Hi, we keep getting asked for a small robot car for ROS 2 courses, sold as a kit to schools and universities. It has to map a room with a lidar, find its way around, follow a line on the floor and track a person with a camera. Learners build it themselves with hand tools and no soldering, then lean on it, drop leads on it and drive it into chair legs. Figure on 2,000 a year, dry indoor use on hard floors.

The course software runs on the RDK X5 computer (85 x 56 mm, four 2.7 mm holes on 58 x 49), so it carries that one. The whole thing should go in a storage box of 230 x 150 x 175 mm and weigh under 0.9 kg ready to run. Top speed 0.8 m/s, stopping within 0.3 m without falling over, and it must turn on the spot. The lidar needs a clear view all round. The camera is aimed by hand, from 60 degrees down to 45 degrees up, and stays where you put it. Leave somewhere to add another sensor of up to 0.2 kg.

Power is 5 V and 15 W in all, carried on board, charged from any USB charger, and good for a 90 minute lesson. Some labs own battery packs of 7 to 12.6 V with T plugs and want to use those instead. One switch has to cut everything. We're a small sheet-metal and electronics shop: the brake runs one sheet thickness and one set of tools through a batch, and nobody here welds thin sheet.

**Design reasoning**

**Fifteen watts and how many wheels**

The supply decides more than the size does. 15 W at 5 V is 3 A. The computer takes 1.6 A, and about 2.1 A with a camera (0.15 A) and a lidar (0.3 A) hanging on it. A microcontroller and its sensors take 0.1 A. That leaves 0.8 A for driving.

Four driven wheels would turn on the spot by scrubbing. Four small gearmotors cruise at about 0.25 A each, 1.0 A together, so they are out. Two driven wheels on one axle with a free caster turn cleanly and give better odometry. A second caster at the other end would stop the car nodding, but without suspension four supports on a real floor can lift a driving wheel. I take one caster, behind.

The wheels are 67 mm across, so 0.8 m/s is 0.8/(π × 0.067) = 3.8 turns a second, 228 rpm. A common TT gearmotor with encoder at 45:1 suits that. With the added sensor the car weighs 0.985 kg. Speeding up at 1.5 m/s² takes 1.48 N, and I allow 0.3 N for rolling: 1.78 × 33.5 / 2 = 30 N mm per wheel. The motor is rated at 40 N mm, and the driver's 0.51 A limit gives about 50. A second limiter holds both motors together to 0.67 A, and 0.73 A at most, so the worst total is 2.1 + 0.1 + 0.73 = 2.93 A. Near top speed that leaves each motor 0.33 A, so a laden car will probably lag the ramp at the end of an acceleration.

The wheel's middle stands 16 mm outside the point where the shaft's flats begin. With half the laden weight on one wheel, 4.8 × 16 = 77 N mm on a section of about 10 mm³ is under 8 MPa. Inside the gearbox the shaft narrows to 3.4 mm and sees about 16 MPa, still low for acetal. A hand leaning on a wheel is too much for acetal, though, so I order the gearmotors with output shafts of cold-drawn steel and the acetal gear moulded on. In driving, wear of the gearbox's plain bores matters more than strength, and needs a running test.

**Keeping the nose up**

Nothing supports the car ahead of the axle, so the mass must sit behind it. I centre the deck, battery and boards about 19 mm back. I estimate the mass centre at 14 mm behind the axle and 68 mm high, so the caster lifts at 9.81 × 14/68 = 2.0 m/s². Full motor torque would brake at 2 × 0.05/0.0335/0.785 = 3.8 m/s², which is too much. The microcontroller therefore ramps every stop and reversal at 1.3 m/s², which takes 0.8²/(2 × 1.3) = 0.25 m. A ramp of 1.5 m/s² would take 0.21 m, but it comes too close to the 1.6 m/s² at which the caster will lift once the nose has its bumper.

The added sensor goes on the tail, about 91 mm behind the axle. It moves the mass centre to (785 × 14 + 200 × 91)/985 = 30 mm back. The caster has 8 mm of trail, so its contact point lies 58 mm back, or 42 mm when it has swung forwards. In the second case the driving wheels lift only at 9.81 × 12/66 = 1.8 m/s², but so little weight rests on them that they slip at about 1 m/s², below the ramp.

**One folded body**

Flat plates with separate motor brackets would need more pieces and screws. Instead the chassis is one 2 mm sheet of 5052-H32 aluminium with an inside bend radius of 2 mm. The other three sheet pieces share both, which keeps one tool set in the brake. The side skirts hold the gearmotors and the sloped end flaps take the camera and the added sensor. The deck's top is 53 mm up, which leaves 6 mm over the gearboxes.

The gearmotor screws face the wheels. Button heads 1.65 mm high leave 1.35 mm to the rim. They run through to lock nuts inside.

The caster is a bought unit 28 mm high, so a folded bracket reaches down to it between the motors. For learners leaning on the car I take 50 N at the caster. The bracket's rear leg bears on the deck, so that load doesn't hang from one end.

**The stack**

End to end, a 108 mm drive board and the 85 mm computer make 193 mm, and the camera needs over 50 mm more: too long for the box. So everything stacks on standard brass standoffs. The first are 30 mm: 26 for the power bank and its hook-and-loop pads, and 4 for the camera's lead above it. Then come 10 mm over the drive board, 20 mm over the computer, whose USB ports are 16.2 mm tall, and 10 mm under the lidar, which leaves 0.6 mm below its hanging motor.

The lidar goes on top because posts around a lower one would cut its view. It looks out at about 146 mm, and nothing outside its head rises above 137 mm. The price is that it misses low obstacles; only the camera can see those.

The drive board is longer than the boards above it, so its four screws stay within reach and the stack lifts off whole once the leads are free. That matters, because the wheels and posts trap the power bank. It is charged in place through its USB-C inlet. Its 10 Ah give 10 × 3.7 × 0.85/14.65 = 2.1 hours at full draw.

A lab's pack takes the bank's place and uses the T plug, with its own fuse, reversal protection and a 5 V, 3 A converter. Both supplies join ahead of the slide switch. The switch has a second pole, which cuts the pack between its fuse and the converter.

**Aiming the camera**

A servo would take current and only do what fingers can. A U-shaped arm on the front slope stands inside a wider U bracket, and a thumb screw on each side clamps them. With about 160 N pressing each pair of faces, friction of 0.2 and a mean radius of about 3.5 mm, since the washers press near the hole, the joint holds 2 × 160 × 0.2 × 3.5 = 220 N mm. That resists 6 N at the lens, 36 mm out. The bracket meets the arm at 79 degrees down and 113 degrees up.

**Wheels, leads and building**

At 4,000 wheels a year moulds are worth having: ABS rims and hollow natural-rubber tyres. The rims push onto the motor shafts and the tyres stretch over the rims.

Each motor's six wires go through a grommet in the deck. The supply and command leads plug in on the left; the lidar's runs from there round to a rear port of the computer. The camera's lead leaves another rear port and runs forward under the drive board.

We press in the studs and clinch nuts and solder the boards. The learner fits posts, camera arm, gearmotors, caster, wheels, power bank, drive board, computer, lidar board, lidar and camera, then the leads. Some go in earlier: the motors' are plugged into the encoders with the gearmotors, the lidar's four wires go on with the lidar, and the camera's lead is laid on the power bank, because threading it through the 4 mm gap under a fitted drive board is awkward. The job takes screwdrivers, a 2 mm hexagon key and spanners of 3, 4, 4.5 and 5.5 mm.

**Against the targets**

- Box: met as drawn. 132 wide, 154 high and about 200 long, from the lens to the camera lead's loop behind. Bumper and guard have to fit in the 18, 21 and 30 mm left.
- Mass: met, 0.785 kg.
- 0.8 m/s: geared for it; to be tested under load.
- Stop in 0.3 m: 0.25 m by the ramp; to be tested. With the added sensor, reversing at full speed would take about 0.32 m on slipping wheels, so the microcontroller holds reversing to 0.6 m/s: 0.6²/(2 × 1) = 0.18 m, which leaves room for a dusty floor. If the switch or a reset cuts the drive, the wheels coast: against 0.3 N of rolling alone, for 0.785 × 0.8²/(2 × 0.3) = 0.84 m. On paper that is a miss. The gearboxes' drag will shorten it, by how much has to be measured; if it stays above 0.3 m, the motors need a gentle brake that works unpowered. A crash can still pitch the car past its balance at atan(14/34.5) = 22 degrees, and with the camera aimed at the floor the lens lands first. This is the weakest point of having one caster. The nose needs a light, low bumper ahead of the lens, with a skid that lands before the lens does and before the balance is passed. It may weigh 20 g at most, which puts the mass centre (785 × 14 − 20 × 105)/805 = 11 mm back and lifts the caster at 9.81 × 11/68 = 1.6 m/s², still above the ramp. Its shape has to be worked out: a bar ahead of the lens also stands in the camera's view of the floor, and at top speed, with the car at its full 0.9 kg and the added sensor on, it has to take 1.1 × 0.8²/2 = 0.35 J.
- Turning on the spot: met, with two separately driven wheels and a caster that swings 2 mm clear of the gearboxes.
- Lidar view: met, if an added sensor stays below the lidar's head.
- Camera range: met by the metalwork; the lead's slack, the friction and the view past the bumper are to be tested.
- Added sensor: met for place and weight on the rear slope, with two M3 holes. At full draw only 0.07 A is left to feed it; the buyer has to say what it draws.
- 15 W: 14.65 W on paper, too close to call on catalogue figures. The computer has to be measured at full load; if it takes more, the motors' limit must drop. 90 minutes: about 2 hours, to be tested.
- USB charging: met, in place.
- Lab packs: met electrically, but changing over means lifting the stack. Their fit is open: we have to ask the labs whether their packs keep to the bank's 82 × 64 × 24 mm and 0.2 kg.
- One switch: met, on the power bank and on a lab's pack. With a single pole, a lab's pack left plugged in would still feed the idle converter ahead of the switch; the second pole cuts it off.
- Hand tools, no soldering, one sheet, one tool set, no welding: met.
- A hand's push: 49 MPa of bending at most in the caster bracket, against a yield of about 190; the bought caster is to be tested. So is the lidar, since a hand on top of the car bears on its turning head. Right over a wheel the steel output shafts hold. Acetal ones would see 55 × 16/10 = 88 MPa at their flats alone, above their yield of about 65. The bearing stands 18 mm from the wheel's middle, so the steel shaft's 3.4 mm part, behind the gear, sees less than 55 × 18 = 990 N mm on 3.9 mm³, or 254 MPa, against a yield of about 400. The rim's ABS hub, a 1.5 mm wall round 7 mm of shaft, has yet to be worked out. Ahead of the axle the push is a miss: 50 N on the drive board's front edge gives 50 × 35 = 1750 N mm against the weight's 108, and the car tips over, onto its lens if the camera is aimed down. The bumper's skid has to carry that too.
- Knocks: missed as drawn, and to be tested once bumper and guard are on. The lens stands furthest forward and can meet a chair leg first, and the boards lie open to a dropped plug. They need an insulating guard, open at the ports. How it passes the leads on three sides and leaves the drive board's screws within reach has to be worked out; the computer's cooling is to be tested with it.
- 2,000 a year: suits these processes; not costed.
- RDK X5: met, on posts at 58 × 49 mm.
- Mapping, finding its way, line and person: the sensors are there, but the course software has yet to run on them. It must also find by camera the low obstacles that the lidar misses.

**Next**

Neither the bumper nor the guard is in the model that follows.

1. Work out both and draw them in: the release waits for these two.
2. Weigh the car again; they have 0.11 kg to share, the bumper no more than 20 g of it.
3. Measure how far the car coasts with the drive cut; above 0.3 m the release waits for the brake too.

design.py (build123d, millimetres) builds the pieces and their assembly, and ends with product, the parts list, where each made piece names the folder of its shop programs. Its other words: bodies: what moves as one, the first standing still; joins: how the copies of a body hold; joints: a tree, each at 0 in the pose drawn; holds_by: the pair that keeps a setting, or hand, or load; stops: copies that meet at the end of a range; couples: gears, screws, belts and cables; rolls: how it runs on the floor; cables: drawn only; order: each copy with the way it comes from, and how far; show: about six seconds of the product at work; along: threaded on before the wire is fixed; in_place: wound, tied or threaded where it sits; yearly: how many are made in a year; spec: the ratings, loads, sizes and flows of such a product; drives: what moves each axis; tools: tool points with their payload; unit: two parts of one bought reducer or screw. Part 1 of 3:

FILE: design.py
"""OriginBot: a two-wheeled ROS teaching robot with lidar and tilting camera. x forward, y left, z up, origin under the axle."""

import math

from build123d import *


# ---- Sheet metal: chassis, caster bracket, camera arm and camera bracket share one sheet and one radius
SHEET, BEND_R = 2, 2
M3_CLEAR, M25_CLEAR, M2_CLEAR, STUD_HOLE, CLINCH_HOLE = 3.2, 2.7, 2.2, 3, 4.2

# ---- Chassis
MID_X, DECK_Z = -19, 53  # middle of the deck's top face
CHASSIS_L, CHASSIS_W, CHASSIS_H = 131, 74, 33.5
SKIRT_L, SKIRT_END_H, SKIRT_FOOT_L, SKIRT_R = 107, 14, 69, 3
RELIEF_W, RELIEF_DEPTH = 1.5, 5.5
SLOPE, FLAP_CHAMFER, FLAP_R = 45, 5, 1.5
SLOPE_SETBACK = (BEND_R + SHEET) * math.tan(math.radians(SLOPE / 2))
SLOPE_X = SKIRT_L / 2 + RELIEF_W + SLOPE_SETBACK  # where deck and slope meet
SLOPE_RUN = CHASSIS_L / 2 - SLOPE_X
POST_X, POST_Y = 49, 27.5  # lower standoffs
POSTS = [(i * POST_X, j * POST_Y) for i in (-1, 1) for j in (-1, 1)]
HARNESS_SLOT_X, HARNESS_SLOT_L, HARNESS_SLOT_W, GROMMET_T = -65, 21, 8, 1  # a motor plug passes through the grommet
SHAFT_HOLE, PEG_HOLE = 7.4, 4.2

# ---- Wheels
WHEEL_D, WHEEL_W, TRACK, WHEEL_TURN = 67, 26, 106, 4
AXLE_Z = WHEEL_D / 2
LIP_R, LIP_W, SEAT_R, BARREL_R, WINDOW_R = 26.8, 1.4, 25, 23.3, 22
STAR_R, STAR_Z, STAR_DROP, STAR_T = 9.5, 12.3, 2, 2.8
SPOKES, SPOKE_ROOT_W, SPOKE_TIP_W, SPOKE_FILLET = 5, 10.4, 6, 4.5
DISH_R, DISH_Z, DISH_T, HUB_CAP_R, HUB_CAP_Z = 8, 9.3, 2.2, 4, 11.8
STUD_D, STUD_R, DIMPLE_D, DIMPLE_R = 1.4, 6.1, 1.8, 13
HUB_R, HUB_END, HUB_SEAT, HUB_CORE_D, HUB_PRESS, CRUSH_D, CRUSH = 4.2, -15, 7, 3.2, 0.04, 0.8, 0.1
RIB_T, RIB_Z = 1.4, 4
TYRE_WALL, TYRE_STRETCH, TYRE_SHOULDER = 2.3, 0.75, 2.4
TREAD_DEPTH, TREAD_BLOCKS, GROOVE_W, SIPE_W, SIPE_LEAN, GROOVES = 0.6, 60, 0.9, 0.8, 25, (-6.6, -2.2, 2.2, 6.6)

# ---- TT gearmotor, standard sizes; shaft along z from the mounting face, can toward -x
BOX_FRONT, BOX_REAR, BOX_H, BOX_T, BOX_WALL = 11.2, -26, 22.5, 18.8, 1.3
TT_SCREW_X, TT_SCREW_PITCH, TT_PEG_X = -20.6, 17.5, -11.2
TT_SHAFT_D, TT_FLATS, TT_SHAFT_L = 5.4, 3.7, 10
CAN_FRONT, CAN_REAR, CAN_D, CAN_FLATS, NECK_END = -28.5, -53.5, 20, 15.4, -37
CAN_Z = -BOX_T / 2
MIDDLE_X, CROWN_X = -9.5, -18.5
FINE, COARSE = 0.4, 0.5  # modules
MOTOR_TEETH, CROWN_TEETH, CROWN_PINION, MIDDLE_TEETH, MIDDLE_PINION, OUTPUT_TEETH = 10, 30, 9, 36, 8, 30
STAGES = (OUTPUT_TEETH / MIDDLE_PINION, MIDDLE_TEETH / CROWN_PINION, CROWN_TEETH / MOTOR_TEETH)  # 45 to 1 in all
ENCODER_T, ENCODER_SOCKET_Z, ENCODER_SOCKET_H = 1.2, CAN_Z - 10.8, 6

# ---- Caster and its bracket
CASTER_X, CASTER_H, CASTER_TRAIL, ROLLER_D, ROLLER_W = -50, 28, 8, 20, 9
CASTER_PITCH, CASTER_PLATE_T = 25, 1.2
Z_WIDTH, Z_FOOT, Z_WEB, Z_TOP, Z_CORNER, Z_HOLES = 20, -17.5, 21.5, 44, 3, (30.5, 39)  # along x from the swivel
PROP_X, PROP_W = -22.5, 10

# ---- Power bank
BANK_X, BANK_L, BANK_W, BANK_H, BANK_WALL, BANK_CORNER, BANK_EDGE = -17.7, 82, 64, 24, 1.2, 8, 4.5
PAD_T, PAD_XS = 2, (-40, 4)
BANK_Z = DECK_Z + PAD_T
POCKET_X, POCKET_Z, STOWED_X, STOWED_Y, STOWED_L = 4.7, 10.4, 20.2, -29.8, 25
SEAM_Z, SEAM_W, SEAM_DEPTH = 18, 0.3, 0.2
BOOT_Y, BOOT_Z, BOOT_D, BOOT_L = -14, 7, 5.4, 5
BANK_PORT_X, CHARGE_PORT_X, BANK_PORT_Z, CELL_T = -14, -28.5, 12, 10.5

# ---- The stack of boards
PCB, THIN_PCB = 1.6, 1
LOWER_POST, SHORT_POST, UPPER_POST, CAMERA_POST = 30, 10, 20, 11
DRIVE_Z = DECK_Z + LOWER_POST
COMPUTER_Z = DRIVE_Z + PCB + SHORT_POST
TOP_Z = COMPUTER_Z + PCB + UPPER_POST
DRIVE_L, DRIVE_W, BOARD_R = 108, 70, 3
COMPUTER_L, COMPUTER_W, COMPUTER_FRONT = 85, 56, 44  # all boards measure x from the deck's middle
STACK_HOLES = [(COMPUTER_FRONT - 3.5 - dx, j * 24.5) for dx in (0, 58) for j in (-1, 1)]  # credit-card computer, 58 x 49
TOP_REAR, TOP_FRONT, NOTCH_X, NOTCH_Y = -42, 45, -23, 9

# Parts on the drive board: x, y
T_BODY, T_PLAY = (13.6, 7.6, 6.6), 0.4  # Deans T; the pack's socket has the same section, and passes the boards above with this play
T_PLUG, T_BLADE_PITCH, T_BLADE_W, T_BLADE_T = (-30.6, -COMPUTER_W / 2 - T_PLAY - T_BODY[1] / 2, 0), 6.4, 4, 1.5
MOTOR_SOCKETS = [(-7.3, -28, 0), (-7.3, 28, 180)]
BULK_CAPACITOR, EXPANSION_SOCKET, SERIAL_HEADER = (4, -20.5, 0), (15, -31, 0), (29.9, -30.5, 0)
POWER_SWITCH, SWITCH_PITCH, SWITCH_TRAVEL = (-42.5, -14, -90), 4, 4
USB_C_INSET = 2.85  # from the board's edge to the socket's middle
POWER_IN, DATA_PORT, POWER_OUT = [(x, DRIVE_W / 2 - USB_C_INSET, 180) for x in (-37.5, -25, 7.5)]
RESET_KEY, BOOT_KEY, DRIVE_LAMP, DEBUG_PORT = (18, 32.8, 180), (25, 32.8, 180), (29.4, 32, 90), (35, 31.6, 180)  # worked and seen from the left
IMU_X, IMU_ROWS, IMU_SOCKET_H = 19, 12.7, 3.5
IMU_SOCKETS = [(IMU_X, j * IMU_ROWS / 2, 0) for j in (-1, 1)]
# Parts on the lidar board
LIDAR_PORT, LIDAR_INLET = (-6, COMPUTER_W / 2 - USB_C_INSET, 180), (14, 23.2, 180)  # both open at the left edge
LIDAR_SWITCH, LIDAR_LAMP = (-2, -25, 0), (11.4, -26, 0)
# Ports of the computer
USB_STACKS = [(COMPUTER_FRONT - COMPUTER_L - 2, y, -90) for y in (-19, -1)]
USB_LOWER, USB_UPPER = 4, 12.4
COMPUTER_PORTS = [(COMPUTER_FRONT - u, COMPUTER_W / 2 - USB_C_INSET, 180) for u in (10.6, 25)]
HEADER_AT, SMALL_HEADER_AT, PIN_PITCH, PIN_TAIL = (COMPUTER_FRONT - 32.5, -24.5), (COMPUTER_FRONT - 60.7, 18.6), 2.54, 2.6

# ---- Connectors
PIN, PINCH = 0.64, 0.02  # square pin; how much a socket's springs pinch its plug
PH_PITCH, PH_MOUTH, PH_H, PH_NOSE, PH_COLLAR = 2, 6.25, 4.8, (12.6, 5, 3.6), 1.8  # JST PH, six ways
PICO_PITCH, PICO_MOUTH, PICO_H, PICO_TALL, PICO_DEPTH, PICO_T, PICO_COLLAR = 1.25, 4.45, 3.4, 4.2, 3, 2.2, 1.2  # Molex PicoBlade
USB_C_MOUTH, USB_C_H, USB_C_NOSE, USB_C_GRIP = 3.65, 3.2, (8.25, 6.3, 2.4), 12  # USB Type-C
USB_A_NOSE, USB_A_GRIP, ANGLED_GRIP = (12, 8.6, 4.5), 15, (8, 6)  # USB Type-A
LEAD_D, TIE_REACH, TIE_Z = 2.6, 3.6, 70  # the camera's lead is tied to the front left standoff

# ---- Lidar, a bought unit: z from the underside of its base
EAR_DROP, EAR_D, EAR_BORE, EAR_FLOOR, SCALLOP_D = 1.2, 8.4, 5.6, 1, 11.4
LIDAR_Z = TOP_Z + PCB + SHORT_POST + EAR_DROP
EARS, EAR_TOPS = [(-35.3, 0), (35.8, -21.5), (35.8, 21.5)], (7.8, 6, 6)
EAR_NECKS = [(8.2, 3), (6, 1.2), (6, 1.2)]  # width, and height of the underside
BASE_R, NOSE_R, MOTOR_X, BASE_H, BASE_WALL, BASE_BEVEL, DRAFT = 28, 12.7, 43, 7.8, 1.2, 1.8, 1
COVER_GAP, COVER_INNER_R, COVER_START = 0.15, 27.4, 19
COVER_SCREWS = [(MOTOR_X + i * 8.6, 0) for i in (-1, 1)]
CUP_D, CUP_BORE, CUP_SEAT, CUP_FOOT = 5.3, 3.4, 6.3, 5.3
SMALL_BOSS, SMALL_SCREW, SMALL_CLEAR, CAP_SCREW = 3.6, 1.6, 1.8, 2.2  # tapping screws; their holes are drawn as the threads leave them
CAP_R, CAP_Z, CAP_TOP, CAP_WALL, CAP_EDGE, HEAD_TURN = 28.7, 8.5, 25, 1.4, 1.2, 212
WINDOW_W, WINDOW_Y, WINDOW_Z0, WINDOW_Z1 = 9.2, 5.7, 12.5, 21.4
CAP_SCREW_R, CAP_SCREW_TURN, CAP_BORE, CAP_SEAT, CAP_POST_Z, CAP_POST_D = 22.3, 40, 4.8, 22.6, 21.3, 4.4
LIDAR_MOTOR_D, LIDAR_MOTOR_L, LIDAR_MOTOR_SEAM = 24.4, 10.6, 8.4
# Inside the lidar
LIDAR_MOTOR_SCREWS = [(MOTOR_X, j * 8) for j in (-1, 1)]
MOTOR_BOSS_D, MOTOR_SHAFT_D, MOTOR_KNURL_D = 6.2, 2, 2.1
BEARING_BORE, BEARING_D, BEARING_W, BEARING_Z, BEARING_LAND = 17, 26, 5, 2.2, 2.9  # 6803
SPINDLE_TOP, SPINDLE_WALL, LIGHT_HOLE = 7.6, 1.4, 5
COIL_D, COIL_BORE, COIL_T = 15, 7, 1.1
TEETH, TEETH_R, TEETH_T, TEETH_ROOT, TEETH_TOP, TOOTH_GAP = 15, 19.2, 1.3, 6, 8.4, 4
ROTOR_R, ROTOR_Z, ROTOR_T, ROTOR_HUB_R = 27.1, 10.3, 1.2, 14.5
BELT_D, BELT_Z, BIG_PULLEY_R, SMALL_PULLEY_R = 1, 4.6, 25, 4
PULLEY_D, PULLEY_W, PULLEY_BORE, PULLEY_CHAMFER = 9, 2.8, 1.95, 0.3
RING_R, RING_BORE_R = 25.3, 23.3
BASE_BOARD_Z, BASE_BOARD_X, BASE_BOARD_L, BASE_BOARD_W = -3.5, 2, 36, 28
BASE_BOARD_HOLES = [(-12, 0), (16, 0)]
LIDAR_OUTLET, MOTOR_OUTLET = (8, -9, 0), (15, 8.5, 90)
COIL_PADS = [(-3.5, j * 2) for j in (-1, 1)]
HEAD_BOARD_Z, HEAD_BOARD_R, HEAD_NOTCH_D = 12.5, 24, 6.4
HEAD_SCREW_R, HEAD_SCREW_TURNS, HEAD_BOSS_Z = 20, (80, 150, 290), 9
INTERRUPTER, RANGER = (-TEETH_R, 0, 0), (14, 0, 0)

# ---- Camera
PIVOT_X, PIVOT_Z, TILT = 64, 57.5, 22.5
ARM_W, ARM_BASE_L, ARM_END_R, ARM_SCREW_Y = 47, 15, 7, 7.5
TILT_STOPS = (-101.4, 91)
WASHER_T = 0.5  # a nylon washer and a wave washer lie under each thumb screw's head
FORK_PLAY = 0.4  # a side, as folded, against 0.25 of scatter; the first 40 N of a thumb screw's 200 spring the arm's side out against the ear
BRACKET_W = ARM_W + 2 * (FORK_PLAY + SHEET)
BRACKET_FRONT, BRACKET_BACK, BRACKET_H, BRACKET_R, LOBE_R = 11, 7.5, 27.4, 10, 3.4
NOTCH_W, NOTCH_TOP = 12, -8
CAMERA_HOLES = [(i * 14, j * 14) for i in (-1, 1) for j in (-1, 1)]  # USB camera module, 28 square
CAMERA_BOARD, CAMERA_T, CAMERA_SOCKET_Z, LENS_D, LENS_FRONT = 32, 1.2, -12.5, 14, 36
CAMERA_X = BRACKET_FRONT + CAMERA_POST
KNOB_D, KNOB_L, KNOB_SHANK, KNOB_THREAD, KNOB_CHAMFER = 8, 7.5, 10, 7, 0.4
# Both slopes have the same two holes: the front one takes the camera arm, the rear one an added sensor
ARM_PLACE, SENSOR_PLACE = [Pos(MID_X + i * (SLOPE_X + SLOPE_RUN / 2), 0, DECK_Z - SLOPE_RUN / 2) * Rot(0, i * SLOPE, 0) for i in (1, -1)]
ARM_PIVOT = (ARM_PLACE.inverse() * Pos(PIVOT_X, 0, PIVOT_Z)).position

CUT, KEEP = Mode.SUBTRACT, Mode.INTERSECT
TAN_DRAFT = math.tan(math.radians(DRAFT))


# ================================================================ Features
def polar(r, degrees):
    return r * math.cos(math.radians(degrees)), r * math.sin(math.radians(degrees))


CAP_SCREWS = [polar(CAP_SCREW_R, CAP_SCREW_TURN + a) for a in (0, 180)]
HEAD_SCREWS = [polar(HEAD_SCREW_R, turn) for turn in HEAD_SCREW_TURNS]


def block(x0, x1, y0, y1, z0, z1, mode=Mode.ADD):
    """A box between six faces."""
    with Locations(((x0 + x1) / 2, (y0 + y1) / 2, (z0 + z1) / 2)):
        Box(abs(x1 - x0), abs(y1 - y0), abs(z1 - z0), mode=mode)


def rods(d, start, end, at=((0, 0),), on=Plane.XY, mode=Mode.ADD, draft=0):
    """Bosses or holes square to a plane; with draft they are d across at start and narrow toward end."""
    length, way = abs(end - start), Rot(0 if end > start else 180, 0, 0)
    with Locations(*[on.location * Pos(u, v, start) * way for u, v in at]):
        if draft:
            Cone(d / 2, d / 2 - length * math.tan(math.radians(draft)), length, align=(Align.CENTER, Align.CENTER, Align.MIN), mode=mode)
        else:
            Cylinder(d / 2, length, align=(Align.CENTER, Align.CENTER, Align.MIN), mode=mode)


def outline(*corners, on=Plane.XY):
    """A closed sketch through corners (u, v) or (u, v, radius)."""
    area = sum(a[0] * b[1] - b[0] * a[1] for a, b in zip(corners, corners[1:] + corners[:1]))
    with BuildSketch(on) as sketch:
        Polygon(*[c[:2] for c in corners[:: 1 if area > 0 else -1]], align=None)
        for u, v, radius in (c for c in corners if len(c) > 2):
            fillet(sketch.vertices().sort_by_distance((u, v, 0))[0], radius)
    return sketch.sketch


def spun(*corners, mode=Mode.ADD):
    """A profile of (r, z) corners revolved about z."""
    revolve(outline(*corners, on=Plane.XZ), Axis.Z, mode=mode)


def bent_section(*middle, on):
    """The section of a bent sheet whose middle plane runs through these corners."""
    ways = [(Vector(b) - Vector(a)).normalized() for a, b in zip(middle, middle[1:])]
    sides = {1: [], -1: []}
    for corner, before, after in zip(middle, ways[:1] + ways, ways + ways[-1:]):
        mitre = Vector(-before.Y - after.Y, before.X + after.X) / (1 + before.dot(after)) * SHEET / 2
        turn = before.cross(after).Z
        for side, corners in sides.items():
            point = Vector(corner) + mitre * side
            corners.append((point.X, point.Y) + ((BEND_R + SHEET * (turn * side < 0),) if abs(turn) > 0.01 else ()))
    return outline(*sides[1], *sides[-1][::-1], on=on)


def egg(big, small, apart, z=0):
    """Two circles on the x axis and their common tangents."""
    turn = math.degrees(math.acos((big - small) / apart))
    (ax, ay), (bx, by) = polar(big, turn), polar(small, turn)
    with BuildSketch(Plane.XY.offset(z)) as sketch:
        with BuildLine():
            ThreePointArc((ax, ay), (-big, 0), (ax, -ay))
            Line((ax, -ay), (apart + bx, -by))
            ThreePointArc((apart + bx, -by), (apart + small, 0), (apart + bx, by))
            Line((apart + bx, by), (ax, ay))
        make_face()
    return sketch.sketch


def flatted(d, flats, on):
    """A circle with two flats across v."""
    with BuildSketch(on) as sketch:
        Circle(d / 2)
        Rectangle(d, flats, mode=KEEP)
    return sketch.sketch


def toothed(module, teeth, on, turn=0):
    """A spur gear's outline with one tooth at that turn; straight flanks."""
    r = module * teeth / 2
    flank = [(r - 1.25 * module, (0.4 if teeth < 17 else 0.85) * module), (r, 0.62 * module), (r + 0.8 * module, 0.25 * module)]
    tooth = [(radius, -half) for radius, half in flank] + flank[::-1]
    return outline(*[polar(radius, turn + 360 * k / teeth + math.degrees(half / radius)) for k in range(teeth) for radius, half in tooth], on=on)


ALONG_X = Plane.YZ  # u is y, v is z
ALONG_Y = Plane((0, 0, 0), x_dir=(0, 0, 1), z_dir=(0, 1, 0))  # u is z, v is x


# ================================================================ Sheet metal
def make_chassis():
    """Deck with two skirts and two end flaps; origin in the middle of the deck's top."""
    half, foot, end, side = SKIRT_L / 2, SKIRT_FOOT_L / 2, CHASSIS_L / 2, CHASSIS_W / 2
    knee = SLOPE_X - SHEET / 2 * math.tan(math.radians(SLOPE / 2))
    flap = [(knee, -SHEET / 2), (end - SHEET / 2, knee - end), (end - SHEET / 2, -CHASSIS_H)]
    skirt = [(half, 1), (half, -SKIRT_END_H, SKIRT_R), (foot, -CHASSIS_H, SKIRT_R)]
    face = [(side, 1), (side, FLAP_CHAMFER - CHASSIS_H, FLAP_R), (side - FLAP_CHAMFER, -CHASSIS_H, FLAP_R)]
    both = lambda corners: [(-c[0], *c[1:]) for c in corners[::-1]] + corners
    with BuildPart() as skirts:
        extrude(bent_section(*both([(side - SHEET / 2, -SHEET / 2), (side - SHEET / 2, -CHASSIS_H)]), on=Plane.YZ), half, both=True)
        extrude(outline(*both(skirt), on=Plane.XZ), side + 1, both=True, mode=KEEP)
    with BuildPart() as chassis:
        extrude(bent_section(*both(flap), on=Plane.XZ), side, both=True)
        extrude(outline(*both(face), on=Plane.YZ), end + 1, both=True, mode=KEEP)
        block(-half, half, -side, side, -SHEET, 0, CUT)
        add(skirts.part)
        with BuildSketch():
            with GridLocations(SKIRT_L + RELIEF_W, CHASSIS_W, 2, 2):
                SlotOverall(2 * RELIEF_DEPTH, RELIEF_W, rotation=90)
            with Locations(*POSTS):
                Circle(M3_CLEAR / 2)
            with Locations(*STUDS):
                Circle(STUD_HOLE / 2)
            with Locations((HARNESS_SLOT_X - MID_X, 0)):
                SlotOverall(HARNESS_SLOT_L, HARNESS_SLOT_W, rotation=90)
        extrude(amount=-SHEET, mode=CUT)
        for d, x, z in SKIRT_HOLES:
            rods(d, -side, side, [(z, x)], ALONG_Y, CUT)
        for slope in (ARM_PLACE, SENSOR_PLACE):
            rods(M3_CLEAR, 1, -SHEET - 1, [(0, -ARM_SCREW_Y), (0, ARM_SCREW_Y)], Plane(Pos(-MID_X, 0, -DECK_Z) * slope), CUT)
    return chassis.part


SKIRT_HOLES = [(d, x - MID_X, AXLE_Z - DECK_Z + dz) for d, x, dz in [(SHAFT_HOLE, 0, 0), (PEG_HOLE, TT_PEG_X, 0), (M3_CLEAR, TT_SCREW_X, TT_SCREW_PITCH / 2), (M3_CLEAR, TT_SCREW_X, -TT_SCREW_PITCH / 2)]]
STUDS = [(CASTER_X - MID_X + x, 0) for x in Z_HOLES]
Z_RISE = DECK_Z - SHEET - CASTER_H


def make_caster_bracket():
    """A Z that reaches down between the motors, with a rear leg that bears on the deck; origin on the caster's plate"""
    with BuildPart() as bracket:
        extrude(bent_section((Z_FOOT, SHEET / 2), (Z_WEB, SHEET / 2), (Z_WEB, Z_RISE - SHEET / 2), (Z_TOP, Z_RISE - SHEET / 2), on=Plane.XZ), Z_WIDTH / 2, both=True)
        fillet(bracket.edges().filter_by(Axis.Z).group_by(Axis.X)[0] + bracket.edges().filter_by(Axis.Z).group_by(Axis.X)[-1], Z_CORNER)
        extrude(bent_section((PROP_X, Z_RISE), (PROP_X, SHEET / 2), (Z_FOOT, SHEET / 2), on=Plane.XZ), PROP_W / 2, both=True)
        rods(M3_CLEAR, 0, Z_RISE, [(x, 0) for x in (-CASTER_PITCH / 2, CASTER_PITCH / 2, *Z_HOLES)], mode=CUT)
    return bracket.part


def arm_side(on=Plane.XY):
    """One side of the camera arm: square through the bend, then tapering to the round end at the pivot."""
    rise = BEND_R + SHEET + 0.5
    with BuildSketch(on) as side:
        with BuildLine():
            touch = []
            for way in (1, -1):
                reach = Vector(way * ARM_BASE_L / 2 - ARM_PIVOT.X, rise - ARM_PIVOT.Z)
                turn = math.degrees(math.atan2(reach.Y, reach.X) + way * math.acos(ARM_END_R / reach.length))
                touch.append(Vector(ARM_PIVOT.X, ARM_PIVOT.Z) + Vector(polar(ARM_END_R, turn)))
            Polyline(touch[1], (-ARM_BASE_L / 2, rise), (-ARM_BASE_L / 2, 0), (ARM_BASE_L / 2, 0), (ARM_BASE_L / 2, rise), touch[0])
            ThreePointArc(touch[0], (ARM_PIVOT.X, ARM_PIVOT.Z + ARM_END_R), touch[1])
        make_face()
    return side.sketch


def make_camera_arm():
    """A U on the front slope; origin on the slope between its two screws."""
    y, top = (ARM_W - SHEET) / 2, ARM_PIVOT.Z + ARM_END_R + 1
    with BuildPart() as arm:
        extrude(bent_section((-y, top), (-y, SHEET / 2), (y, SHEET / 2), (y, top), on=Plane.YZ), ARM_BASE_L + ARM_END_R, both=True)
        extrude(arm_side(Plane.XZ), ARM_W, both=True, mode=KEEP)
        rods(M3_CLEAR, 0, SHEET, [(0, -ARM_SCREW_Y), (0, ARM_SCREW_Y)], mode=CUT)
        rods(CLINCH_HOLE, -ARM_W, ARM_W, [(ARM_PIVOT.Z, ARM_PIVOT.X)], ALONG_Y, CUT)  # for the thumb screws' clinch nuts
    return arm.part


def bracket_face(half, on=Plane.XY):
    """The camera bracket's front: four lobes for the standoffs, and a notch for the lead."""
    with BuildSketch(on) as face:
        Rectangle(2 * half, BRACKET_H)
        with Locations(*CAMERA_HOLES):
            Circle(LOBE_R)
        with Locations((0, -BRACKET_H / 2)):
            RectangleRounded(NOTCH_W, BRACKET_H + 2 * NOTCH_TOP, LOBE_R, mode=CUT)
        fillet([v for v in face.vertices() if abs(abs(v.Y) - BRACKET_H / 2) < 0.01 and abs(v.X) < half - 1], SHEET / 2)
        with Locations(*CAMERA_HOLES):
            Circle(M2_CLEAR / 2, mode=CUT)
    return face.sketch


def make_camera_bracket():
    """A U that straddles the arm; origin on the pivot, x along the lens."""
    y, x, flat = (BRACKET_W - SHEET) / 2, BRACKET_FRONT - SHEET / 2, BRACKET_W / 2 - SHEET - BEND_R
    with BuildPart() as bracket:
        extrude(bent_section((-BRACKET_BACK, -y), (x, -y), (x, y), (-BRACKET_BACK, y), on=Plane.XY), BRACKET_H / 2, both=True)
        fillet(bracket.edges().filter_by(Axis.Y).group_by(Axis.X)[0], BRACKET_R)
        block(0, BRACKET_FRONT, -flat, flat, -BRACKET_H, BRACKET_H, CUT)
        extrude(bracket_face(flat, Plane.YZ.offset(BRACKET_FRONT)), -SHEET)
        rods(M3_CLEAR, -BRACKET_W, BRACKET_W, on=ALONG_Y, mode=CUT)
    return bracket.part


# ================================================================ Turned piece
def make_thumb_screw():
    """M3 with a knurled head; origin under the head."""
    r, c = KNOB_D / 2, KNOB_CHAMFER
    with BuildPart() as screw:
        spun((0, -KNOB_SHANK), (1.5 - c, -KNOB_SHANK), (1.5, c - KNOB_SHANK), (1.5, 0), (r - c, 0), (r, c), (r, KNOB_L - c), (r - c, KNOB_L), (0, KNOB_L))
    return screw.part


# ================================================================ Wheels
def make_rim():
    """Five-spoke rim; origin in the wheel's middle, z outward."""
    w, lip = WHEEL_W / 2, WHEEL_W / 2 - LIP_W
    back = STAR_Z - STAR_DROP - STAR_T
    taper = math.atan((SPOKE_ROOT_W - SPOKE_TIP_W) / 2 / (WINDOW_R - STAR_R))
    half = math.pi / SPOKES
    apex = (SPOKE_ROOT_W / 2 * math.cos(taper) + STAR_R * math.sin(taper)) / math.sin(half + taper)
    far = polar(WINDOW_R, math.degrees(half + taper))
    with BuildPart() as rim:
        spun((0, HUB_END), (HUB_R, HUB_END), (HUB_R + (DISH_Z - DISH_T - HUB_END) * TAN_DRAFT, DISH_Z - DISH_T, 0.8), (DISH_R + 1.2, DISH_Z - DISH_T), (STAR_R + 1, STAR_Z - STAR_T),
             (BARREL_R, back, 0.6), (BARREL_R + (back + w) * TAN_DRAFT, -w), (LIP_R, -w), (LIP_R, -lip), (SEAT_R, -lip), (SEAT_R, lip), (LIP_R, lip), (LIP_R, w, 0.6), (0, w))
        with BuildSketch(Plane.XY.offset(STAR_Z - STAR_DROP)):  # a rib behind each spoke
            with PolarLocations((HUB_R + SEAT_R) / 2 - 0.8, SPOKES, 90):
                Rectangle(SEAT_R - HUB_R, RIB_T)
        extrude(amount=STAR_Z - STAR_DROP - RIB_Z, dir=(0, 0, -1), taper=DRAFT)
        spun((0, HUB_CAP_Z), (HUB_CAP_R, HUB_CAP_Z, 0.7), (HUB_CAP_R + 0.3, DISH_Z), (DISH_R, DISH_Z), (STAR_R, STAR_Z, 0.6), (BARREL_R - 0.1, STAR_Z - STAR_DROP), (BARREL_R, lip - 0.4), (SEAT_R - 0.2, w), (0, w), mode=CUT)
        window = outline((apex, 0, SPOKE_FILLET), (apex + far[0], -far[1]), (2 * WINDOW_R, 0), (apex + far[0], far[1]))
        with BuildSketch(Plane.XY.offset(RIB_Z)):
            with PolarLocations(0, SPOKES, -90):
                add(window)
            Circle(WINDOW_R, mode=KEEP)
        extrude(amount=w, mode=CUT)
        spokes = [90 + 360 * k / SPOKES for k in range(SPOKES)]
        rods(STUD_D, DISH_Z, DISH_Z + 1, [polar(STUD_R, a + 180) for a in spokes], draft=5)
        rods(DIMPLE_D, w, STAR_Z - 1, [polar(DIMPLE_R, a) for a in spokes], mode=CUT, draft=5)
        # The seat grips the TT motor's 5.4 shaft with 3.7 flats, which stops on its shoulder
        extrude(flatted(TT_SHAFT_D - HUB_PRESS, TT_FLATS - HUB_PRESS, Plane.XY.offset(HUB_END)), HUB_SEAT, mode=CUT)
        extrude(flatted(TT_SHAFT_D + 0.7, TT_FLATS + 0.7, Plane.XY.offset(HUB_END)), 0.6, taper=35, mode=CUT)
        # Four crush ribs on the flats keep the grip through the moulding's scatter
        crush = [(i * TT_FLATS / 4, j * ((TT_FLATS + CRUSH_D) / 2 - CRUSH)) for i in (-1, 1) for j in (-1, 1)]
        rods(CRUSH_D, HUB_END + HUB_SEAT, HUB_END + 2, crush)
        rods(CRUSH_D, HUB_END + 2, HUB_END + 1, crush, draft=10)
        rods(HUB_CORE_D, HUB_END + HUB_SEAT, HUB_CAP_Z - DISH_T, mode=CUT, draft=DRAFT)
    return rim.part


def make_tyre():
    """Hollow tyre, as moulded: its beads are 3 % under the rim's seat, and are stretched on between the lips."""
    r, w, lip, bead = WHEEL_D / 2, WHEEL_W / 2, WHEEL_W / 2 - LIP_W, SEAT_R - TYRE_STRETCH
    half = [(r, w, TYRE_SHOULDER), (LIP_R + 1.5, w), (LIP_R, w - 0.4), (LIP_R, lip), (bead, lip), (bead, lip - TYRE_WALL), (LIP_R, lip - TYRE_WALL), (r - TYRE_WALL, w - TYRE_WALL, 1)]
    with BuildPart() as tyre:
        spun(*half, *[(c[0], -c[1], *c[2:]) for c in half[::-1]])
        for z in GROOVES:
            spun((r - TREAD_DEPTH, z - GROOVE_W / 2), (r + 1, z - GROOVE_W), (r + 1, z + GROOVE_W), (r - TREAD_DEPTH, z + GROOVE_W / 2), mode=CUT)
        ribs = [(side * (GROOVES[2] + GROOVES[3]) / 2, 0.5, -side * SIPE_LEAN, GROOVES[3] - GROOVES[2] + 0.4, TREAD_DEPTH - 0.2, 0) for side in (-1, 1)]
        shoulders = [(side * (w - 2.8), 0, side * SIPE_LEAN, 5.6, TREAD_DEPTH + 0.2, side * -10) for side in (-1, 1)]
        for z, stagger, lean, length, depth, dip in ribs + shoulders:
            with Locations(*[Rot(0, 0, 360 * (k + stagger) / TREAD_BLOCKS) * Pos(r, 0, z) * Rot(lean, dip, 0) for k in range(TREAD_BLOCKS)]):
                Box(2 * depth, SIPE_W, length, mode=CUT)
    return tyre.part


# ================================================================ Circuit boards, bare
T_BLADES = [(T_PLUG[0] - T_BLADE_PITCH / 2, T_PLUG[1], 90), (T_PLUG[0] + T_BLADE_PITCH / 2, T_PLUG[1], 180)]


def make_drive_board():
    with BuildPart() as board:
        with BuildSketch():
            RectangleRounded(DRIVE_L, DRIVE_W, BOARD_R)
            with Locations(*[Pos(x, y) * Rot(0, 0, turn) for x, y, turn in T_BLADES]):
                SlotOverall(T_BLADE_W + 0.2, T_BLADE_T + 0.2, mode=CUT)
        extrude(amount=PCB)
        rods(M3_CLEAR, 0, PCB, POSTS, mode=CUT)
        rods(M25_CLEAR, 0, PCB, STACK_HOLES, mode=CUT)
    return board.part


def make_lidar_board():
    """Notched above the computer's Ethernet jack."""
    y, r = COMPUTER_W / 2, BOARD_R
    with BuildPart() as board:
        extrude(outline((TOP_REAR, -y, r), (TOP_FRONT, -y, r), (TOP_FRONT, y, r), (NOTCH_X, y, r), (NOTCH_X, NOTCH_Y, r), (TOP_REAR, NOTCH_Y, r)), PCB)
        rods(M25_CLEAR, 0, PCB, STACK_HOLES + EARS, mode=CUT)
    return board.part


# ================================================================ Bought: TT gearmotor with encoder
CAN_AXIS = Plane((0, 0, CAN_Z), x_dir=(0, 1, 0), z_dir=(1, 0, 0))
TT_SCREWS = [(TT_SCREW_X, j * TT_SCREW_PITCH / 2) for j in (-1, 1)]
GEAR_PINS = [(MIDDLE_X, 0), (CROWN_X, 0)]


def gearbox_case():
    h, t = BOX_H / 2, BOX_WALL
    with BuildPart() as case:
        extrude(outline((BOX_REAR, -h), (BOX_FRONT, -h, 4.5), (BOX_FRONT, h, 4.5), (BOX_REAR, h)), -BOX_T)
        extrude(flatted(BOX_H, CAN_FLATS + 2, CAN_AXIS.offset(BOX_REAR)), NECK_END - BOX_REAR)
        block(BOX_FRONT, BOX_FRONT + 5, -2.5, 2.5, CAN_Z - 1.3, CAN_Z + 1.3)
        extrude(outline((BOX_REAR + 0.8, t - h), (BOX_FRONT - t, t - h, 3.2), (BOX_FRONT - t, h - t, 3.2), (BOX_REAR + 0.8, h - t), on=Plane.XY.offset(-t)), 2 * t - BOX_T, mode=CUT)
        rods(4.6, 0, -BOX_T, TT_SCREWS)
        rods(SHAFT_HOLE - 0.4, 0, 1)
        rods(PEG_HOLE - 0.2, 0, 1.8, [(TT_PEG_X, 0)])
        rods(3.1, 0, -BOX_T, TT_SCREWS, mode=CUT)
        rods(2.8, 0, -BOX_T, [(BOX_FRONT + 2.7, 0)], mode=CUT)
        rods(TT_SHAFT_D + 0.1, 1, -t, mode=CUT)
        rods(3.5, -t, -BOX_T, mode=CUT)
        rods(1.5, -0.4, 0.4 - BOX_T, GEAR_PINS, mode=CUT)
        rods(6, CAN_FRONT, BOX_REAR + 1, on=CAN_AXIS, mode=CUT)
        extrude(flatted(CAN_D, CAN_FLATS, CAN_AXIS.offset(CAN_FRONT)), NECK_END - CAN_FRONT, mode=CUT)
    return case.part


def make_gearbox_half(keep):
    with BuildPart() as half:
        add(gearbox_case())
        split(bisect_by=Plane.XY.offset(CAN_Z), keep=keep)
    return half.part


def make_gear_pin():
    with BuildPart() as pin:
        rods(1.5, -0.4, 0.4 - BOX_T)
    return pin.part


def make_motor_can():
    """130-size brushed motor: can, magnets and end cap."""
    with BuildPart() as can:
        extrude(flatted(CAN_D, CAN_FLATS, CAN_AXIS.offset(CAN_FRONT)), CAN_REAR - CAN_FRONT)
        rods(13.4, CAN_FRONT - 1.5, CAN_REAR + 3, on=CAN_AXIS, mode=CUT)
        rods(2.06, CAN_FRONT, CAN_REAR, on=CAN_AXIS, mode=CUT)
    return can.part


def make_motor_rotor():
    """Armature, commutator, shaft and pinion, along z."""
    with BuildPart() as rotor:
        rods(2, CROWN_X - 5, CAN_REAR - 5)
        rods(12.6, CAN_FRONT - 4, CAN_REAR + 9)
        rods(4.4, CAN_REAR + 9, CAN_REAR + 3.2)
        extrude(toothed(FINE, MOTOR_TEETH, Plane.XY.offset(CROWN_X - 5), 90), -4.8)
    return rotor.part


def make_encoder_magnet():
    with BuildPart() as magnet:
        spun((1, CAN_REAR - 2.5), (6, CAN_REAR - 2.5), (6, CAN_REAR - 5), (1, CAN_REAR - 5))
    return magnet.part


def make_encoder_board():
    """With its two Hall sensors a quarter turn apart."""
    back = CAN_REAR - ENCODER_T
    with BuildPart() as board:
        block(CAN_REAR, back, -10, 10, CAN_Z + 9, ENCODER_SOCKET_Z - 2.6)
        fillet(board.edges().filter_by(Axis.X), 2)
        rods(4, CAN_REAR, back, on=CAN_AXIS, mode=CUT)
        with BuildSketch(CAN_AXIS.offset(back)):
            with PolarLocations(7.5, 2, 45, 180):
                Rectangle(1.5, 4)
        extrude(amount=-4)
    return board.part


def make_crown_gear():
    pitch_z = CAN_Z + FINE * MOTOR_TEETH / 2
    with BuildPart() as gear:
        rods(FINE * (CROWN_TEETH + 2), pitch_z + 0.5, pitch_z + 1.7)
        with BuildSketch(Plane.XY.offset(pitch_z + 0.5)):
            with PolarLocations(FINE * CROWN_TEETH / 2 - 0.1, CROWN_TEETH, 180 / CROWN_TEETH):
                Rectangle(0.9, 0.36)
        extrude(amount=-0.7)
        extrude(toothed(FINE, CROWN_PINION, Plane.XY.offset(pitch_z + 0.5)), -8)
        rods(2.4, -BOX_WALL - 0.1, BOX_WALL + 0.1 - BOX_T)
        rods(1.56, 0, -BOX_T, mode=CUT)
    return gear.part


def make_middle_gear():
    with BuildPart() as gear:
        extrude(toothed(FINE, MIDDLE_TEETH, Plane.XY.offset(-12.5), 180 / MIDDLE_TEETH), -2)
        extrude(toothed(COARSE, MIDDLE_PINION, Plane.XY.offset(-BOX_WALL - 0.1)), -4.2)
        rods(2.6, -BOX_WALL - 0.1, BOX_WALL + 0.1 - BOX_T)
        rods(1.56, 0, -BOX_T, mode=CUT)
    return gear.part


def make_output_shaft():
    with BuildPart() as shaft:
        rods(TT_SHAFT_D, -2, 2)
        extrude(flatted(TT_SHAFT_D, TT_FLATS, Plane.XY.offset(2)), TT_SHAFT_L - 2)
        chamfer(shaft.edges().group_by(Axis.Z)[-1], 0.4)
        extrude(flatted(TT_SHAFT_D - 0.6, TT_FLATS, Plane.XY.offset(-1)), -4)  # the gear's seat
        rods(3.4, -2, -BOX_T)
        rods(5, -15, BOX_WALL + 0.1 - BOX_T)
    return shaft.part


def make_output_gear():
    """Moulded on the steel shaft, over its inner flats."""
    with BuildPart() as gear:
        extrude(toothed(COARSE, OUTPUT_TEETH, Plane.XY.offset(-BOX_WALL - 0.1), 180 / OUTPUT_TEETH), -3.4)
        add(make_output_shaft(), mode=CUT)
    return gear.part


# ================================================================ Bought: swivel caster, z from the top of its plate
ROLLER_Z = ROLLER_D / 2 - CASTER_H


def make_caster_plate():
    """Plate, upper race and king pin."""
    with BuildPart() as plate:
        with BuildSketch():
            RectangleRounded(CASTER_PITCH + 7, Z_WIDTH, 3)
        extrude(amount=-CASTER_PLATE_T)
        spun((0, -1), (8, -1), (8, -3), (2.5, -3), (2.5, -6.2), (4, -6.2), (4, -7.2), (0, -7.2))
        with Locations((0, 0, -3.2)):
            Torus(6, 1.02, mode=CUT)
        rods(M3_CLEAR, 0, -CASTER_PLATE_T, [(-CASTER_PITCH / 2, 0), (CASTER_PITCH / 2, 0)], mode=CUT)
    return plate.part


def make_caster_fork():
    """Crown with the lower race, two legs and the axle."""
    y = ROLLER_W / 2 + 0.3
    with BuildPart() as fork:
        extrude(outline((5.5, -5), (-6, -5), (-CASTER_TRAIL - 4.5, ROLLER_Z - 3.5, 3), (-CASTER_TRAIL + 2.5, ROLLER_Z - 3.5, 3), on=Plane.XZ), y + 1.2, both=True)
        block(-20, 20, -y, y, -6.1, -CASTER_H, CUT)
        rods(17, -3.1, -6.1)
        rods(5.1, 0, -6.1, mode=CUT)
        with Locations((0, 0, -3.2)):
            Torus(6, 1.02, mode=CUT)
        rods(3, -y - 1.8, y + 1.8, [(ROLLER_Z, -CASTER_TRAIL)], ALONG_Y)
    return fork.part


def make_caster_balls():
    """The swivel's balls in their ring cage."""
    with BuildPart() as balls:
        with Locations((0, 0, -3.2)):
            Torus(6, 0.4)
            with PolarLocations(6, 12, 15):
                Sphere(1, rotation=(90, 0, 0))
    return balls.part


def make_caster_roller():
    with BuildPart() as roller:
        spun((1.55, -ROLLER_W / 2), (ROLLER_D / 2, -ROLLER_W / 2, 3), (ROLLER_D / 2, ROLLER_W / 2, 3), (1.55, ROLLER_W / 2))
    return roller.part


# ================================================================ Bought: power bank, origin in the middle of its underside
def bank_body(inset):
    with BuildPart() as body:
        with BuildSketch(Plane.XY.offset(inset)):
            RectangleRounded(BANK_L - 2 * inset, BANK_W - 2 * inset, BANK_CORNER - inset)
        extrude(amount=BANK_H - 2 * inset)
        fillet(body.edges().group_by(Axis.Z)[0] + body.edges().group_by(Axis.Z)[-1], BANK_EDGE - inset)
    return body.part


def make_power_bank():
    """Shell with its lid's seam, button, four lamps, a pocket for its own plug, and on the left a USB-A outlet and a USB-C inlet, by which it is charged in place."""
    side, w, deep, h = BANK_W / 2, USB_A_NOSE[0] - PINCH, *USB_A_NOSE[1:]
    with BuildPart() as room:
        add(bank_body(BANK_WALL))
        block(POCKET_X - 1.2, BANK_L, -side, STOWED_Y + 3.8, POCKET_Z - 6, POCKET_Z + 6, CUT)
        block(CHARGE_PORT_X - 5.2, BANK_PORT_X + 7.2, side - deep - 1, side, BANK_PORT_Z - 3.4, BANK_PORT_Z + 3.4, CUT)
    with BuildPart() as bank:
        add(bank_body(0))
        add(room.part, mode=CUT)
        with BuildSketch(Plane.XY.offset(SEAM_Z)):
            Rectangle(BANK_L + 2, BANK_W + 2)
            RectangleRounded(BANK_L - 2 * SEAM_DEPTH, BANK_W - 2 * SEAM_DEPTH, BANK_CORNER - SEAM_DEPTH, mode=CUT)
        extrude(amount=SEAM_W, mode=CUT)
        with BuildSketch(Plane.XZ.offset(-STOWED_Y - 2.5)):
            with Locations((POCKET_X + 14.5, POCKET_Z)):
                RectangleRounded(29, 9.2, 1.5)
            with Locations((BANK_L / 2, POCKET_Z)):
                Rectangle(20, 5.2)
        extrude(amount=6, mode=CUT)
        with BuildSketch(Plane.XZ.offset(side)):
            with Locations((-19.2, 8.9)):
                RectangleRounded(7.6, 7, 1.6)
                RectangleRounded(7, 6.4, 1.3, mode=CUT)
        extrude(amount=-0.5, mode=CUT)
        rods(1.1, -side, 2 - side, [(9, -11.2 + k * 3.1) for k in range(4)], ALONG_Y, CUT)
        block(BANK_PORT_X - w / 2, BANK_PORT_X + w / 2, side - deep, side, BANK_PORT_Z - h / 2, BANK_PORT_Z + h / 2, CUT)
        extrude(Pos(CHARGE_PORT_X, 0) * stadium(USB_C_NOSE[0], USB_C_NOSE[2], side, BANK_PORT_Z), USB_C_NOSE[1], mode=CUT)
    return bank.part


def make_bank_cell():
    """Lithium pouch cell, 5 Ah"""
    with BuildPart() as cell:
        block(-36, 36, -25, 20, 0, CELL_T)
        fillet(cell.edges().filter_by(Axis.X), 2)
    return cell.part


def make_bank_board():
    """Charger, step-up converter, protection and thermistor"""
    with BuildPart() as board:
        block(-33, 33, 20.5, 30, BANK_PORT_Z - 4.4, BANK_PORT_Z - 3.4)
        block(4, 11, 22, 29, BANK_PORT_Z - 3.4, BANK_PORT_Z + 0.6)
        block(15, 20, 23, 28, BANK_PORT_Z - 3.4, BANK_PORT_Z - 2.4)
    return board.part


def make_stowed_plug():
    """The grip of the bank's own lead, along x from its nose."""
    with BuildPart() as plug:
        extrude(outline((0, -4.4), (10, -4.4, 2), (13.2, -2.5), (13.2, 2.5), (10, 4.4, 2), (0, 4.4), on=Plane.XZ), 2.5, both=True)
        rods(4.9, 13, STOWED_L, on=ALONG_X)
    return plug.part


def make_lead_boot():
    """Where the bank's own lead leaves the shell, along x."""
    with BuildPart() as boot:
        rods(BOOT_D, 0, BOOT_L, on=ALONG_X, draft=3)
        fillet(boot.edges().group_by(Axis.X)[-1], 0.4)
    return boot.part


def make_stowed_nose():
    with BuildPart() as nose:
        block(-6.2, 0, -1.2, 1.2, -3.2, 3.2)
        fillet(nose.edges().filter_by(Axis.X), 1)
    return nose.part


def make_pad():
    """Self-adhesive hook-and-loop strip, both halves"""
    with BuildPart() as pad:
        block(-10, 10, -24, 24, 0, PAD_T)
    return pad.part


# ================================================================ Bought: connectors. Sockets stand on z = 0 with their mouth toward -y; plugs have their origin at the mouth
def stadium(w, h, y, z=0):
    with BuildSketch(Plane.XZ.offset(-y)) as sketch:
        with Locations((0, z)):
            SlotOverall(w, h)
    return sketch.sketch


def make_usb_c_socket():
    w, deep, h = USB_C_NOSE
    with BuildPart() as socket:
        extrude(stadium(8.94, USB_C_H, USB_C_MOUTH, USB_C_H / 2), 2 * USB_C_MOUTH)
        extrude(stadium(w - PINCH, h - PINCH, -USB_C_MOUTH, USB_C_H / 2), -deep, mode=CUT)
    return socket.part


def make_usb_c_plug():
    w, deep, h = USB_C_NOSE
    with BuildPart() as plug:
        extrude(stadium(w, h, 0), -deep)
        extrude(stadium(11.4, 5.6, 0), USB_C_GRIP - 2)
        rods(4.6, 0, -USB_C_GRIP, on=ALONG_Y)
    return plug.part


def make_usb_a_plug(angled=False):
    w, deep, h = USB_A_NOSE
    with BuildPart() as plug:
        block(-7, 7, -ANGLED_GRIP[0] if angled else 3 - USB_A_GRIP, -0.5, -3.2, 3.2)
        fillet(plug.edges().filter_by(Axis.Y), 2)
        fillet(plug.edges().group_by(Axis.Y)[0], 1.6)
        block(-w / 2, w / 2, -1, deep, -h / 2, h / 2)
        if angled:
            rods(5, 0, -ANGLED_GRIP[1], [(0, -ANGLED_GRIP[0] / 2)])
        else:
            rods(5.8, 5 - USB_A_GRIP, -USB_A_GRIP, on=ALONG_Y, draft=8)
    return plug.part


def make_motor_socket(upright=False):
    """JST PH, six ways, with the slot that keys its plug. The upright one has its back on y = 0."""
    w, deep, h = PH_NOSE[0] - PINCH, *PH_NOSE[1:]
    mouth = ENCODER_SOCKET_H if upright else PH_MOUTH
    with BuildPart() as socket:
        block(-6.95, 6.95, -mouth, 0 if upright else 1.35, 0, PH_H)
        block(-w / 2, w / 2, -mouth, deep - mouth, (PH_H - h) / 2, (PH_H + h) / 2, CUT)
        block(-4.2, 4.2, -mouth, 2 - mouth, PH_H / 2, PH_H, CUT)
    return socket.part


def make_motor_plug():
    w, deep, h = PH_NOSE
    with BuildPart() as plug:
        block(-w / 2, w / 2, 0, deep, -h / 2, h / 2)
        block(-6.9, 6.9, -PH_COLLAR, 0, -2.25, 2.25)
        block(-4, 4, 0, 1.8, 0, 2.25)
        rods(1.4, -PH_COLLAR, -0.5, [(0, (k - 2.5) * PH_PITCH) for k in range(6)], ALONG_Y, CUT)
    return plug.part


def pico_width(ways):
    return (ways - 1) * PICO_PITCH + 1.8


def make_pico_socket(ways, upright=False):
    """PicoBlade; the upright one opens toward +z."""
    w = (pico_width(ways) - PINCH) / 2
    with BuildPart() as socket:
        if upright:
            block(-w - 0.6, w + 0.6, -1.6, 1.6, 0, PICO_TALL)
            block(-w, w, -PICO_T / 2, PICO_T / 2, PICO_TALL - PICO_DEPTH, PICO_TALL, CUT)
        else:
            block(-w - 0.6, w + 0.6, -PICO_MOUTH, 1.05, 0, PICO_H)
            block(-w, w, -PICO_MOUTH, PICO_DEPTH - PICO_MOUTH, (PICO_H - PICO_T) / 2, (PICO_H + PICO_T) / 2, CUT)
    return socket.part


def make_pico_plug(ways):
    w = pico_width(ways) / 2
    with BuildPart() as plug:
        block(-w, w, 0, PICO_DEPTH, -PICO_T / 2, PICO_T / 2)
        block(-w - 0.5, w + 0.5, -PICO_COLLAR, 0, -1.5, 1.5)
    return plug.part


def make_t_plug():
    """The red body of a Deans T plug."""
    with BuildPart() as body:
        with BuildSketch():
            RectangleRounded(*T_BODY[:2], 1.5)
            with Locations(*[Pos(x - T_PLUG[0], 0) * Rot(0, 0, turn) for x, _, turn in T_BLADES]):
                SlotOverall(T_BLADE_W, T_BLADE_T, mode=CUT)
        extrude(amount=T_BODY[2])
    return body.part


def make_t_blade():
    """With the bowed leaf that presses it into its socket."""
    y, z = -T_BLADE_T / 2, T_BODY[2]
    with BuildPart() as blade:
        with BuildSketch(Plane.XY.offset(-PCB - 2.6)):
            SlotOverall(T_BLADE_W, T_BLADE_T)
        extrude(amount=18.6)
        chamfer(blade.edges().group_by(Axis.Z)[-1], 0.4)
        extrude(outline((y + 0.1, z + 7.4), (y - 0.7, z + 3.6, 8), (y - 0.3, z + 0.1), (y - 0.1, z + 0.1), (y - 0.5, z + 3.6, 8), (y + 0.1, z + 6.4), on=Plane.YZ), 1.2, both=True)
    return blade.part


def make_expansion_socket():
    """JST XH, four ways, upright."""
    with BuildPart() as socket:
        block(-6.2, 6.2, -3.4, 2.35, 0, 6.4)
        block(-5.4, 5.4, -2.6, 1.55, 1.8, 6.4, CUT)
        with BuildSketch(Plane.XY.offset(3)):
            with Locations((0, 2)), GridLocations(7, 0, 2, 1):
                Rectangle(1.4, 2)
        extrude(amount=4, mode=CUT)
        rods(0.7, 1.8, 5.8, [((k - 1.5) * 2.5, 0) for k in range(4)])
    return socket.part

def make_pin_strip(columns, rows):
    """The plastic of a 2.54 pin header."""
    with BuildPart() as strip:
        with BuildSketch():
            with GridLocations(PIN_PITCH, 0, columns, 1):
                add(outline(*[(i * (PIN_PITCH / 2 - c), j * (rows * PIN_PITCH / 2 - 0.4 + c)) for i, j, c in [(1, 1, 0), (1, 1, 0.4), (-1, 1, 0.4), (-1, 1, 0), (-1, -1, 0), (-1, -1, 0.4), (1, -1, 0.4), (1, -1, 0)]]))
        extrude(amount=2.5)
        add(make_pins(columns, rows, PIN - PINCH), mode=CUT)
    return strip.part


def make_pins(columns, rows, side=PIN, tail=0):
    with BuildPart() as pins:
        with BuildSketch(Plane.XY.offset(-tail)):
            with GridLocations(PIN_PITCH, PIN_PITCH, columns, rows):
                Rectangle(side, side)
        extrude(amount=8.8 + tail)
        if rows > 1:
            x, y = ((columns - 1) * PIN_PITCH + PIN) / 2, ((rows - 1) * PIN_PITCH + PIN) / 2
            block(-x, x, -y, y, 0, 0.4)
    return pins.part


def make_bulk_capacitor():
    """6.3 x 11, lying, with its leads bent down at the origin."""
    with BuildPart() as can:
        rods(6.3, -1.5, -12.5, [(3.15, 0)], ALONG_Y)
        fillet(can.edges().filter_by(GeomType.CIRCLE), 0.6)
        for x in (-1.25, 1.25):
            rods(0.6, 0, 3.4, [(x, 0)])
            rods(0.5, 0, -2, [(3.1, x)], ALONG_Y)
    return can.part


def make_power_switch():
    """Right-angle slide switch with two poles; origin at the middle leg of its back row."""
    with BuildPart() as switch:
        block(-6.3, 6.3, -11.5, -5.8, 0, 6.2)
        block(-4.05, 4.05, -11.5, -9.5, 2.35, 5.85, CUT)
        rods(1.6, 6.2, 5.6, [(-4, -8.2), (4, -8.2)], mode=CUT)
    return switch.part


def make_switch_knob():
    """Set to the right, which is off for both inlets."""
    with BuildPart() as knob:
        block(SWITCH_TRAVEL - 4, 4, -15, -9.55, 2.4, 5.8)
    return knob.part


def make_switch_leg(y=0, z=4.4, bend=2):
    """Leaves the switch at height z and meets the board at y; each pole has a row of three."""
    with BuildPart() as leg:
        extrude(outline((-5.8, z), (y + 0.3, z, bend), (y + 0.3, 0), (y - 0.3, 0), (y - 0.3, z - 0.6, bend - 0.6), (-5.8, z - 0.6), on=Plane.YZ), 0.7, both=True)
    return leg.part


IMU_PINS = [((k - 1.5) * PIN_PITCH, 0) for k in range(4)]


def make_imu_socket():
    """Low round-pin socket strip, four ways"""
    with BuildPart() as socket:
        block(-2 * PIN_PITCH, 2 * PIN_PITCH, -PIN_PITCH / 2, PIN_PITCH / 2, 0, IMU_SOCKET_H)
        rods(0.6 - PINCH, 0.5, IMU_SOCKET_H, IMU_PINS, mode=CUT)
    return socket.part


def make_inertial_module():
    """Six-axis module with its own filter; origin on its sockets"""
    with BuildPart() as module:
        block(-7.6, 7.6, -7.6, 7.6, 1.5, 2.5)
        block(-5.5, -1.5, -2, 2, 2.5, 3.4)
        block(1, 4, -1.5, 1.5, 2.5, 3.4)
        for y in (-IMU_ROWS / 2, IMU_ROWS / 2):
            block(-2 * PIN_PITCH, 2 * PIN_PITCH, y - 1.2, y + 1.2, 0, 1.5)
            rods(0.6, 0, -2.8, [(x, y) for x, _ in IMU_PINS])
    return module.part


# ================================================================ Bought: RDK X5 computer, z from the top of its board
def on_computer(u0, u1, v0, v1, z0, z1, mode=Mode.ADD):
    """A box measured from the computer's front edge and header edge."""
    block(COMPUTER_FRONT - u0, COMPUTER_FRONT - u1, v0 - COMPUTER_W / 2, v1 - COMPUTER_W / 2, z0, z1, mode)


def make_computer():
    """The board with its small parts: memory, power and port chips, crystals, capacitors, audio jack, key, aerial and its socket, camera sockets."""
    with BuildPart() as board:
        on_computer(0, COMPUTER_L, 0, COMPUTER_W, -PCB, 0)
        fillet(board.edges().filter_by(Axis.Z), BOARD_R)
        rods(M25_CLEAR, 0, -PCB, STACK_HOLES, mode=CUT)
        add(Pos(HEADER_AT) * make_pins(20, 2, tail=PIN_TAIL), mode=CUT)
        add(Pos(SMALL_HEADER_AT) * make_pin_strip(2, 2))
        for part in [(33, 49, 8, 18, 1), (15.5, 22, 11, 17.5, 0.9), (57.5, 65, 12, 19.5, 0.9), (57, 63, 30, 36, 0.9), (37.5, 42.5, 43, 48, 1.6), (15, 24, 41, 46.5, 0.9),
                     (0, 12, 25, 31, 5), (3, 6.5, 34, 37.5, 1.4), (1, 6, 39.5, 46, 1.2), (47, 50.5, 39, 55, 2), (52.5, 56, 39, 55, 2),
                     (28, 30.8, 38, 41, 0.8), (61.6, 64.8, 22.6, 25.2, 0.8), (58.8, 62, 37.6, 40.2, 0.8), (53, 55.5, 34.2, 36.7, 1.4)]:
            on_computer(*part[:4], 0, part[4])
        for u, v in [(23, 9), (27, 12), (24, 15), (19, 18.2), (23.5, 18.8)]:
            on_computer(u, u + 2.5, v, v + 2.5, 0, 1.6)
        for k in range(6):
            on_computer(29.9, 31.9, 7.7 + 2.5 * k, 9 + 2.5 * k, 0, 1)
        for k in range(4):
            on_computer(15.8 + 2 * k, 17 + 2 * k, 21.6, 23.6, 0, 1)
        rods(2, 0, 2, [(COMPUTER_FRONT - 4.8, 7.8)])
        rods(2, 0, 1.2, [(COMPUTER_FRONT - 10.6, 10)])
        rods(1.4, 0.3, 1.2, [(COMPUTER_FRONT - 10.6, 10)], mode=CUT)
        rods(5, COMPUTER_FRONT, COMPUTER_FRONT + 2, [(0, 2.5)], ALONG_X)
        rods(3.6, COMPUTER_FRONT + 2, COMPUTER_FRONT - 10, [(0, 2.5)], ALONG_X, CUT)
        on_computer(2, 15, 21, 35, -PCB - 1.4, -PCB)  # holder of the memory card
        on_computer(2, 13, 22.5, 33.5, -PCB - 1 + PINCH, -PCB - 0.2, CUT)
    return board.part


def make_memory_card():
    """microSD, 32 GB"""
    with BuildPart() as card:
        on_computer(-2, 13, 22.5, 33.5, -PCB - 1, -PCB - 0.2)
    return card.part


def make_processor():
    with BuildPart() as chip:
        on_computer(32, 48, 21.5, 37.5, 0, 1.1)
        on_computer(36, 44, 25.5, 33.5, 1.1, 1.6)
    return chip.part


def make_radio_can():
    with BuildPart() as can:
        on_computer(14, 26, 27.5, 39, 0, 1.8)
        chamfer(can.edges().group_by(Axis.Z)[-1], 0.3)
    return can.part
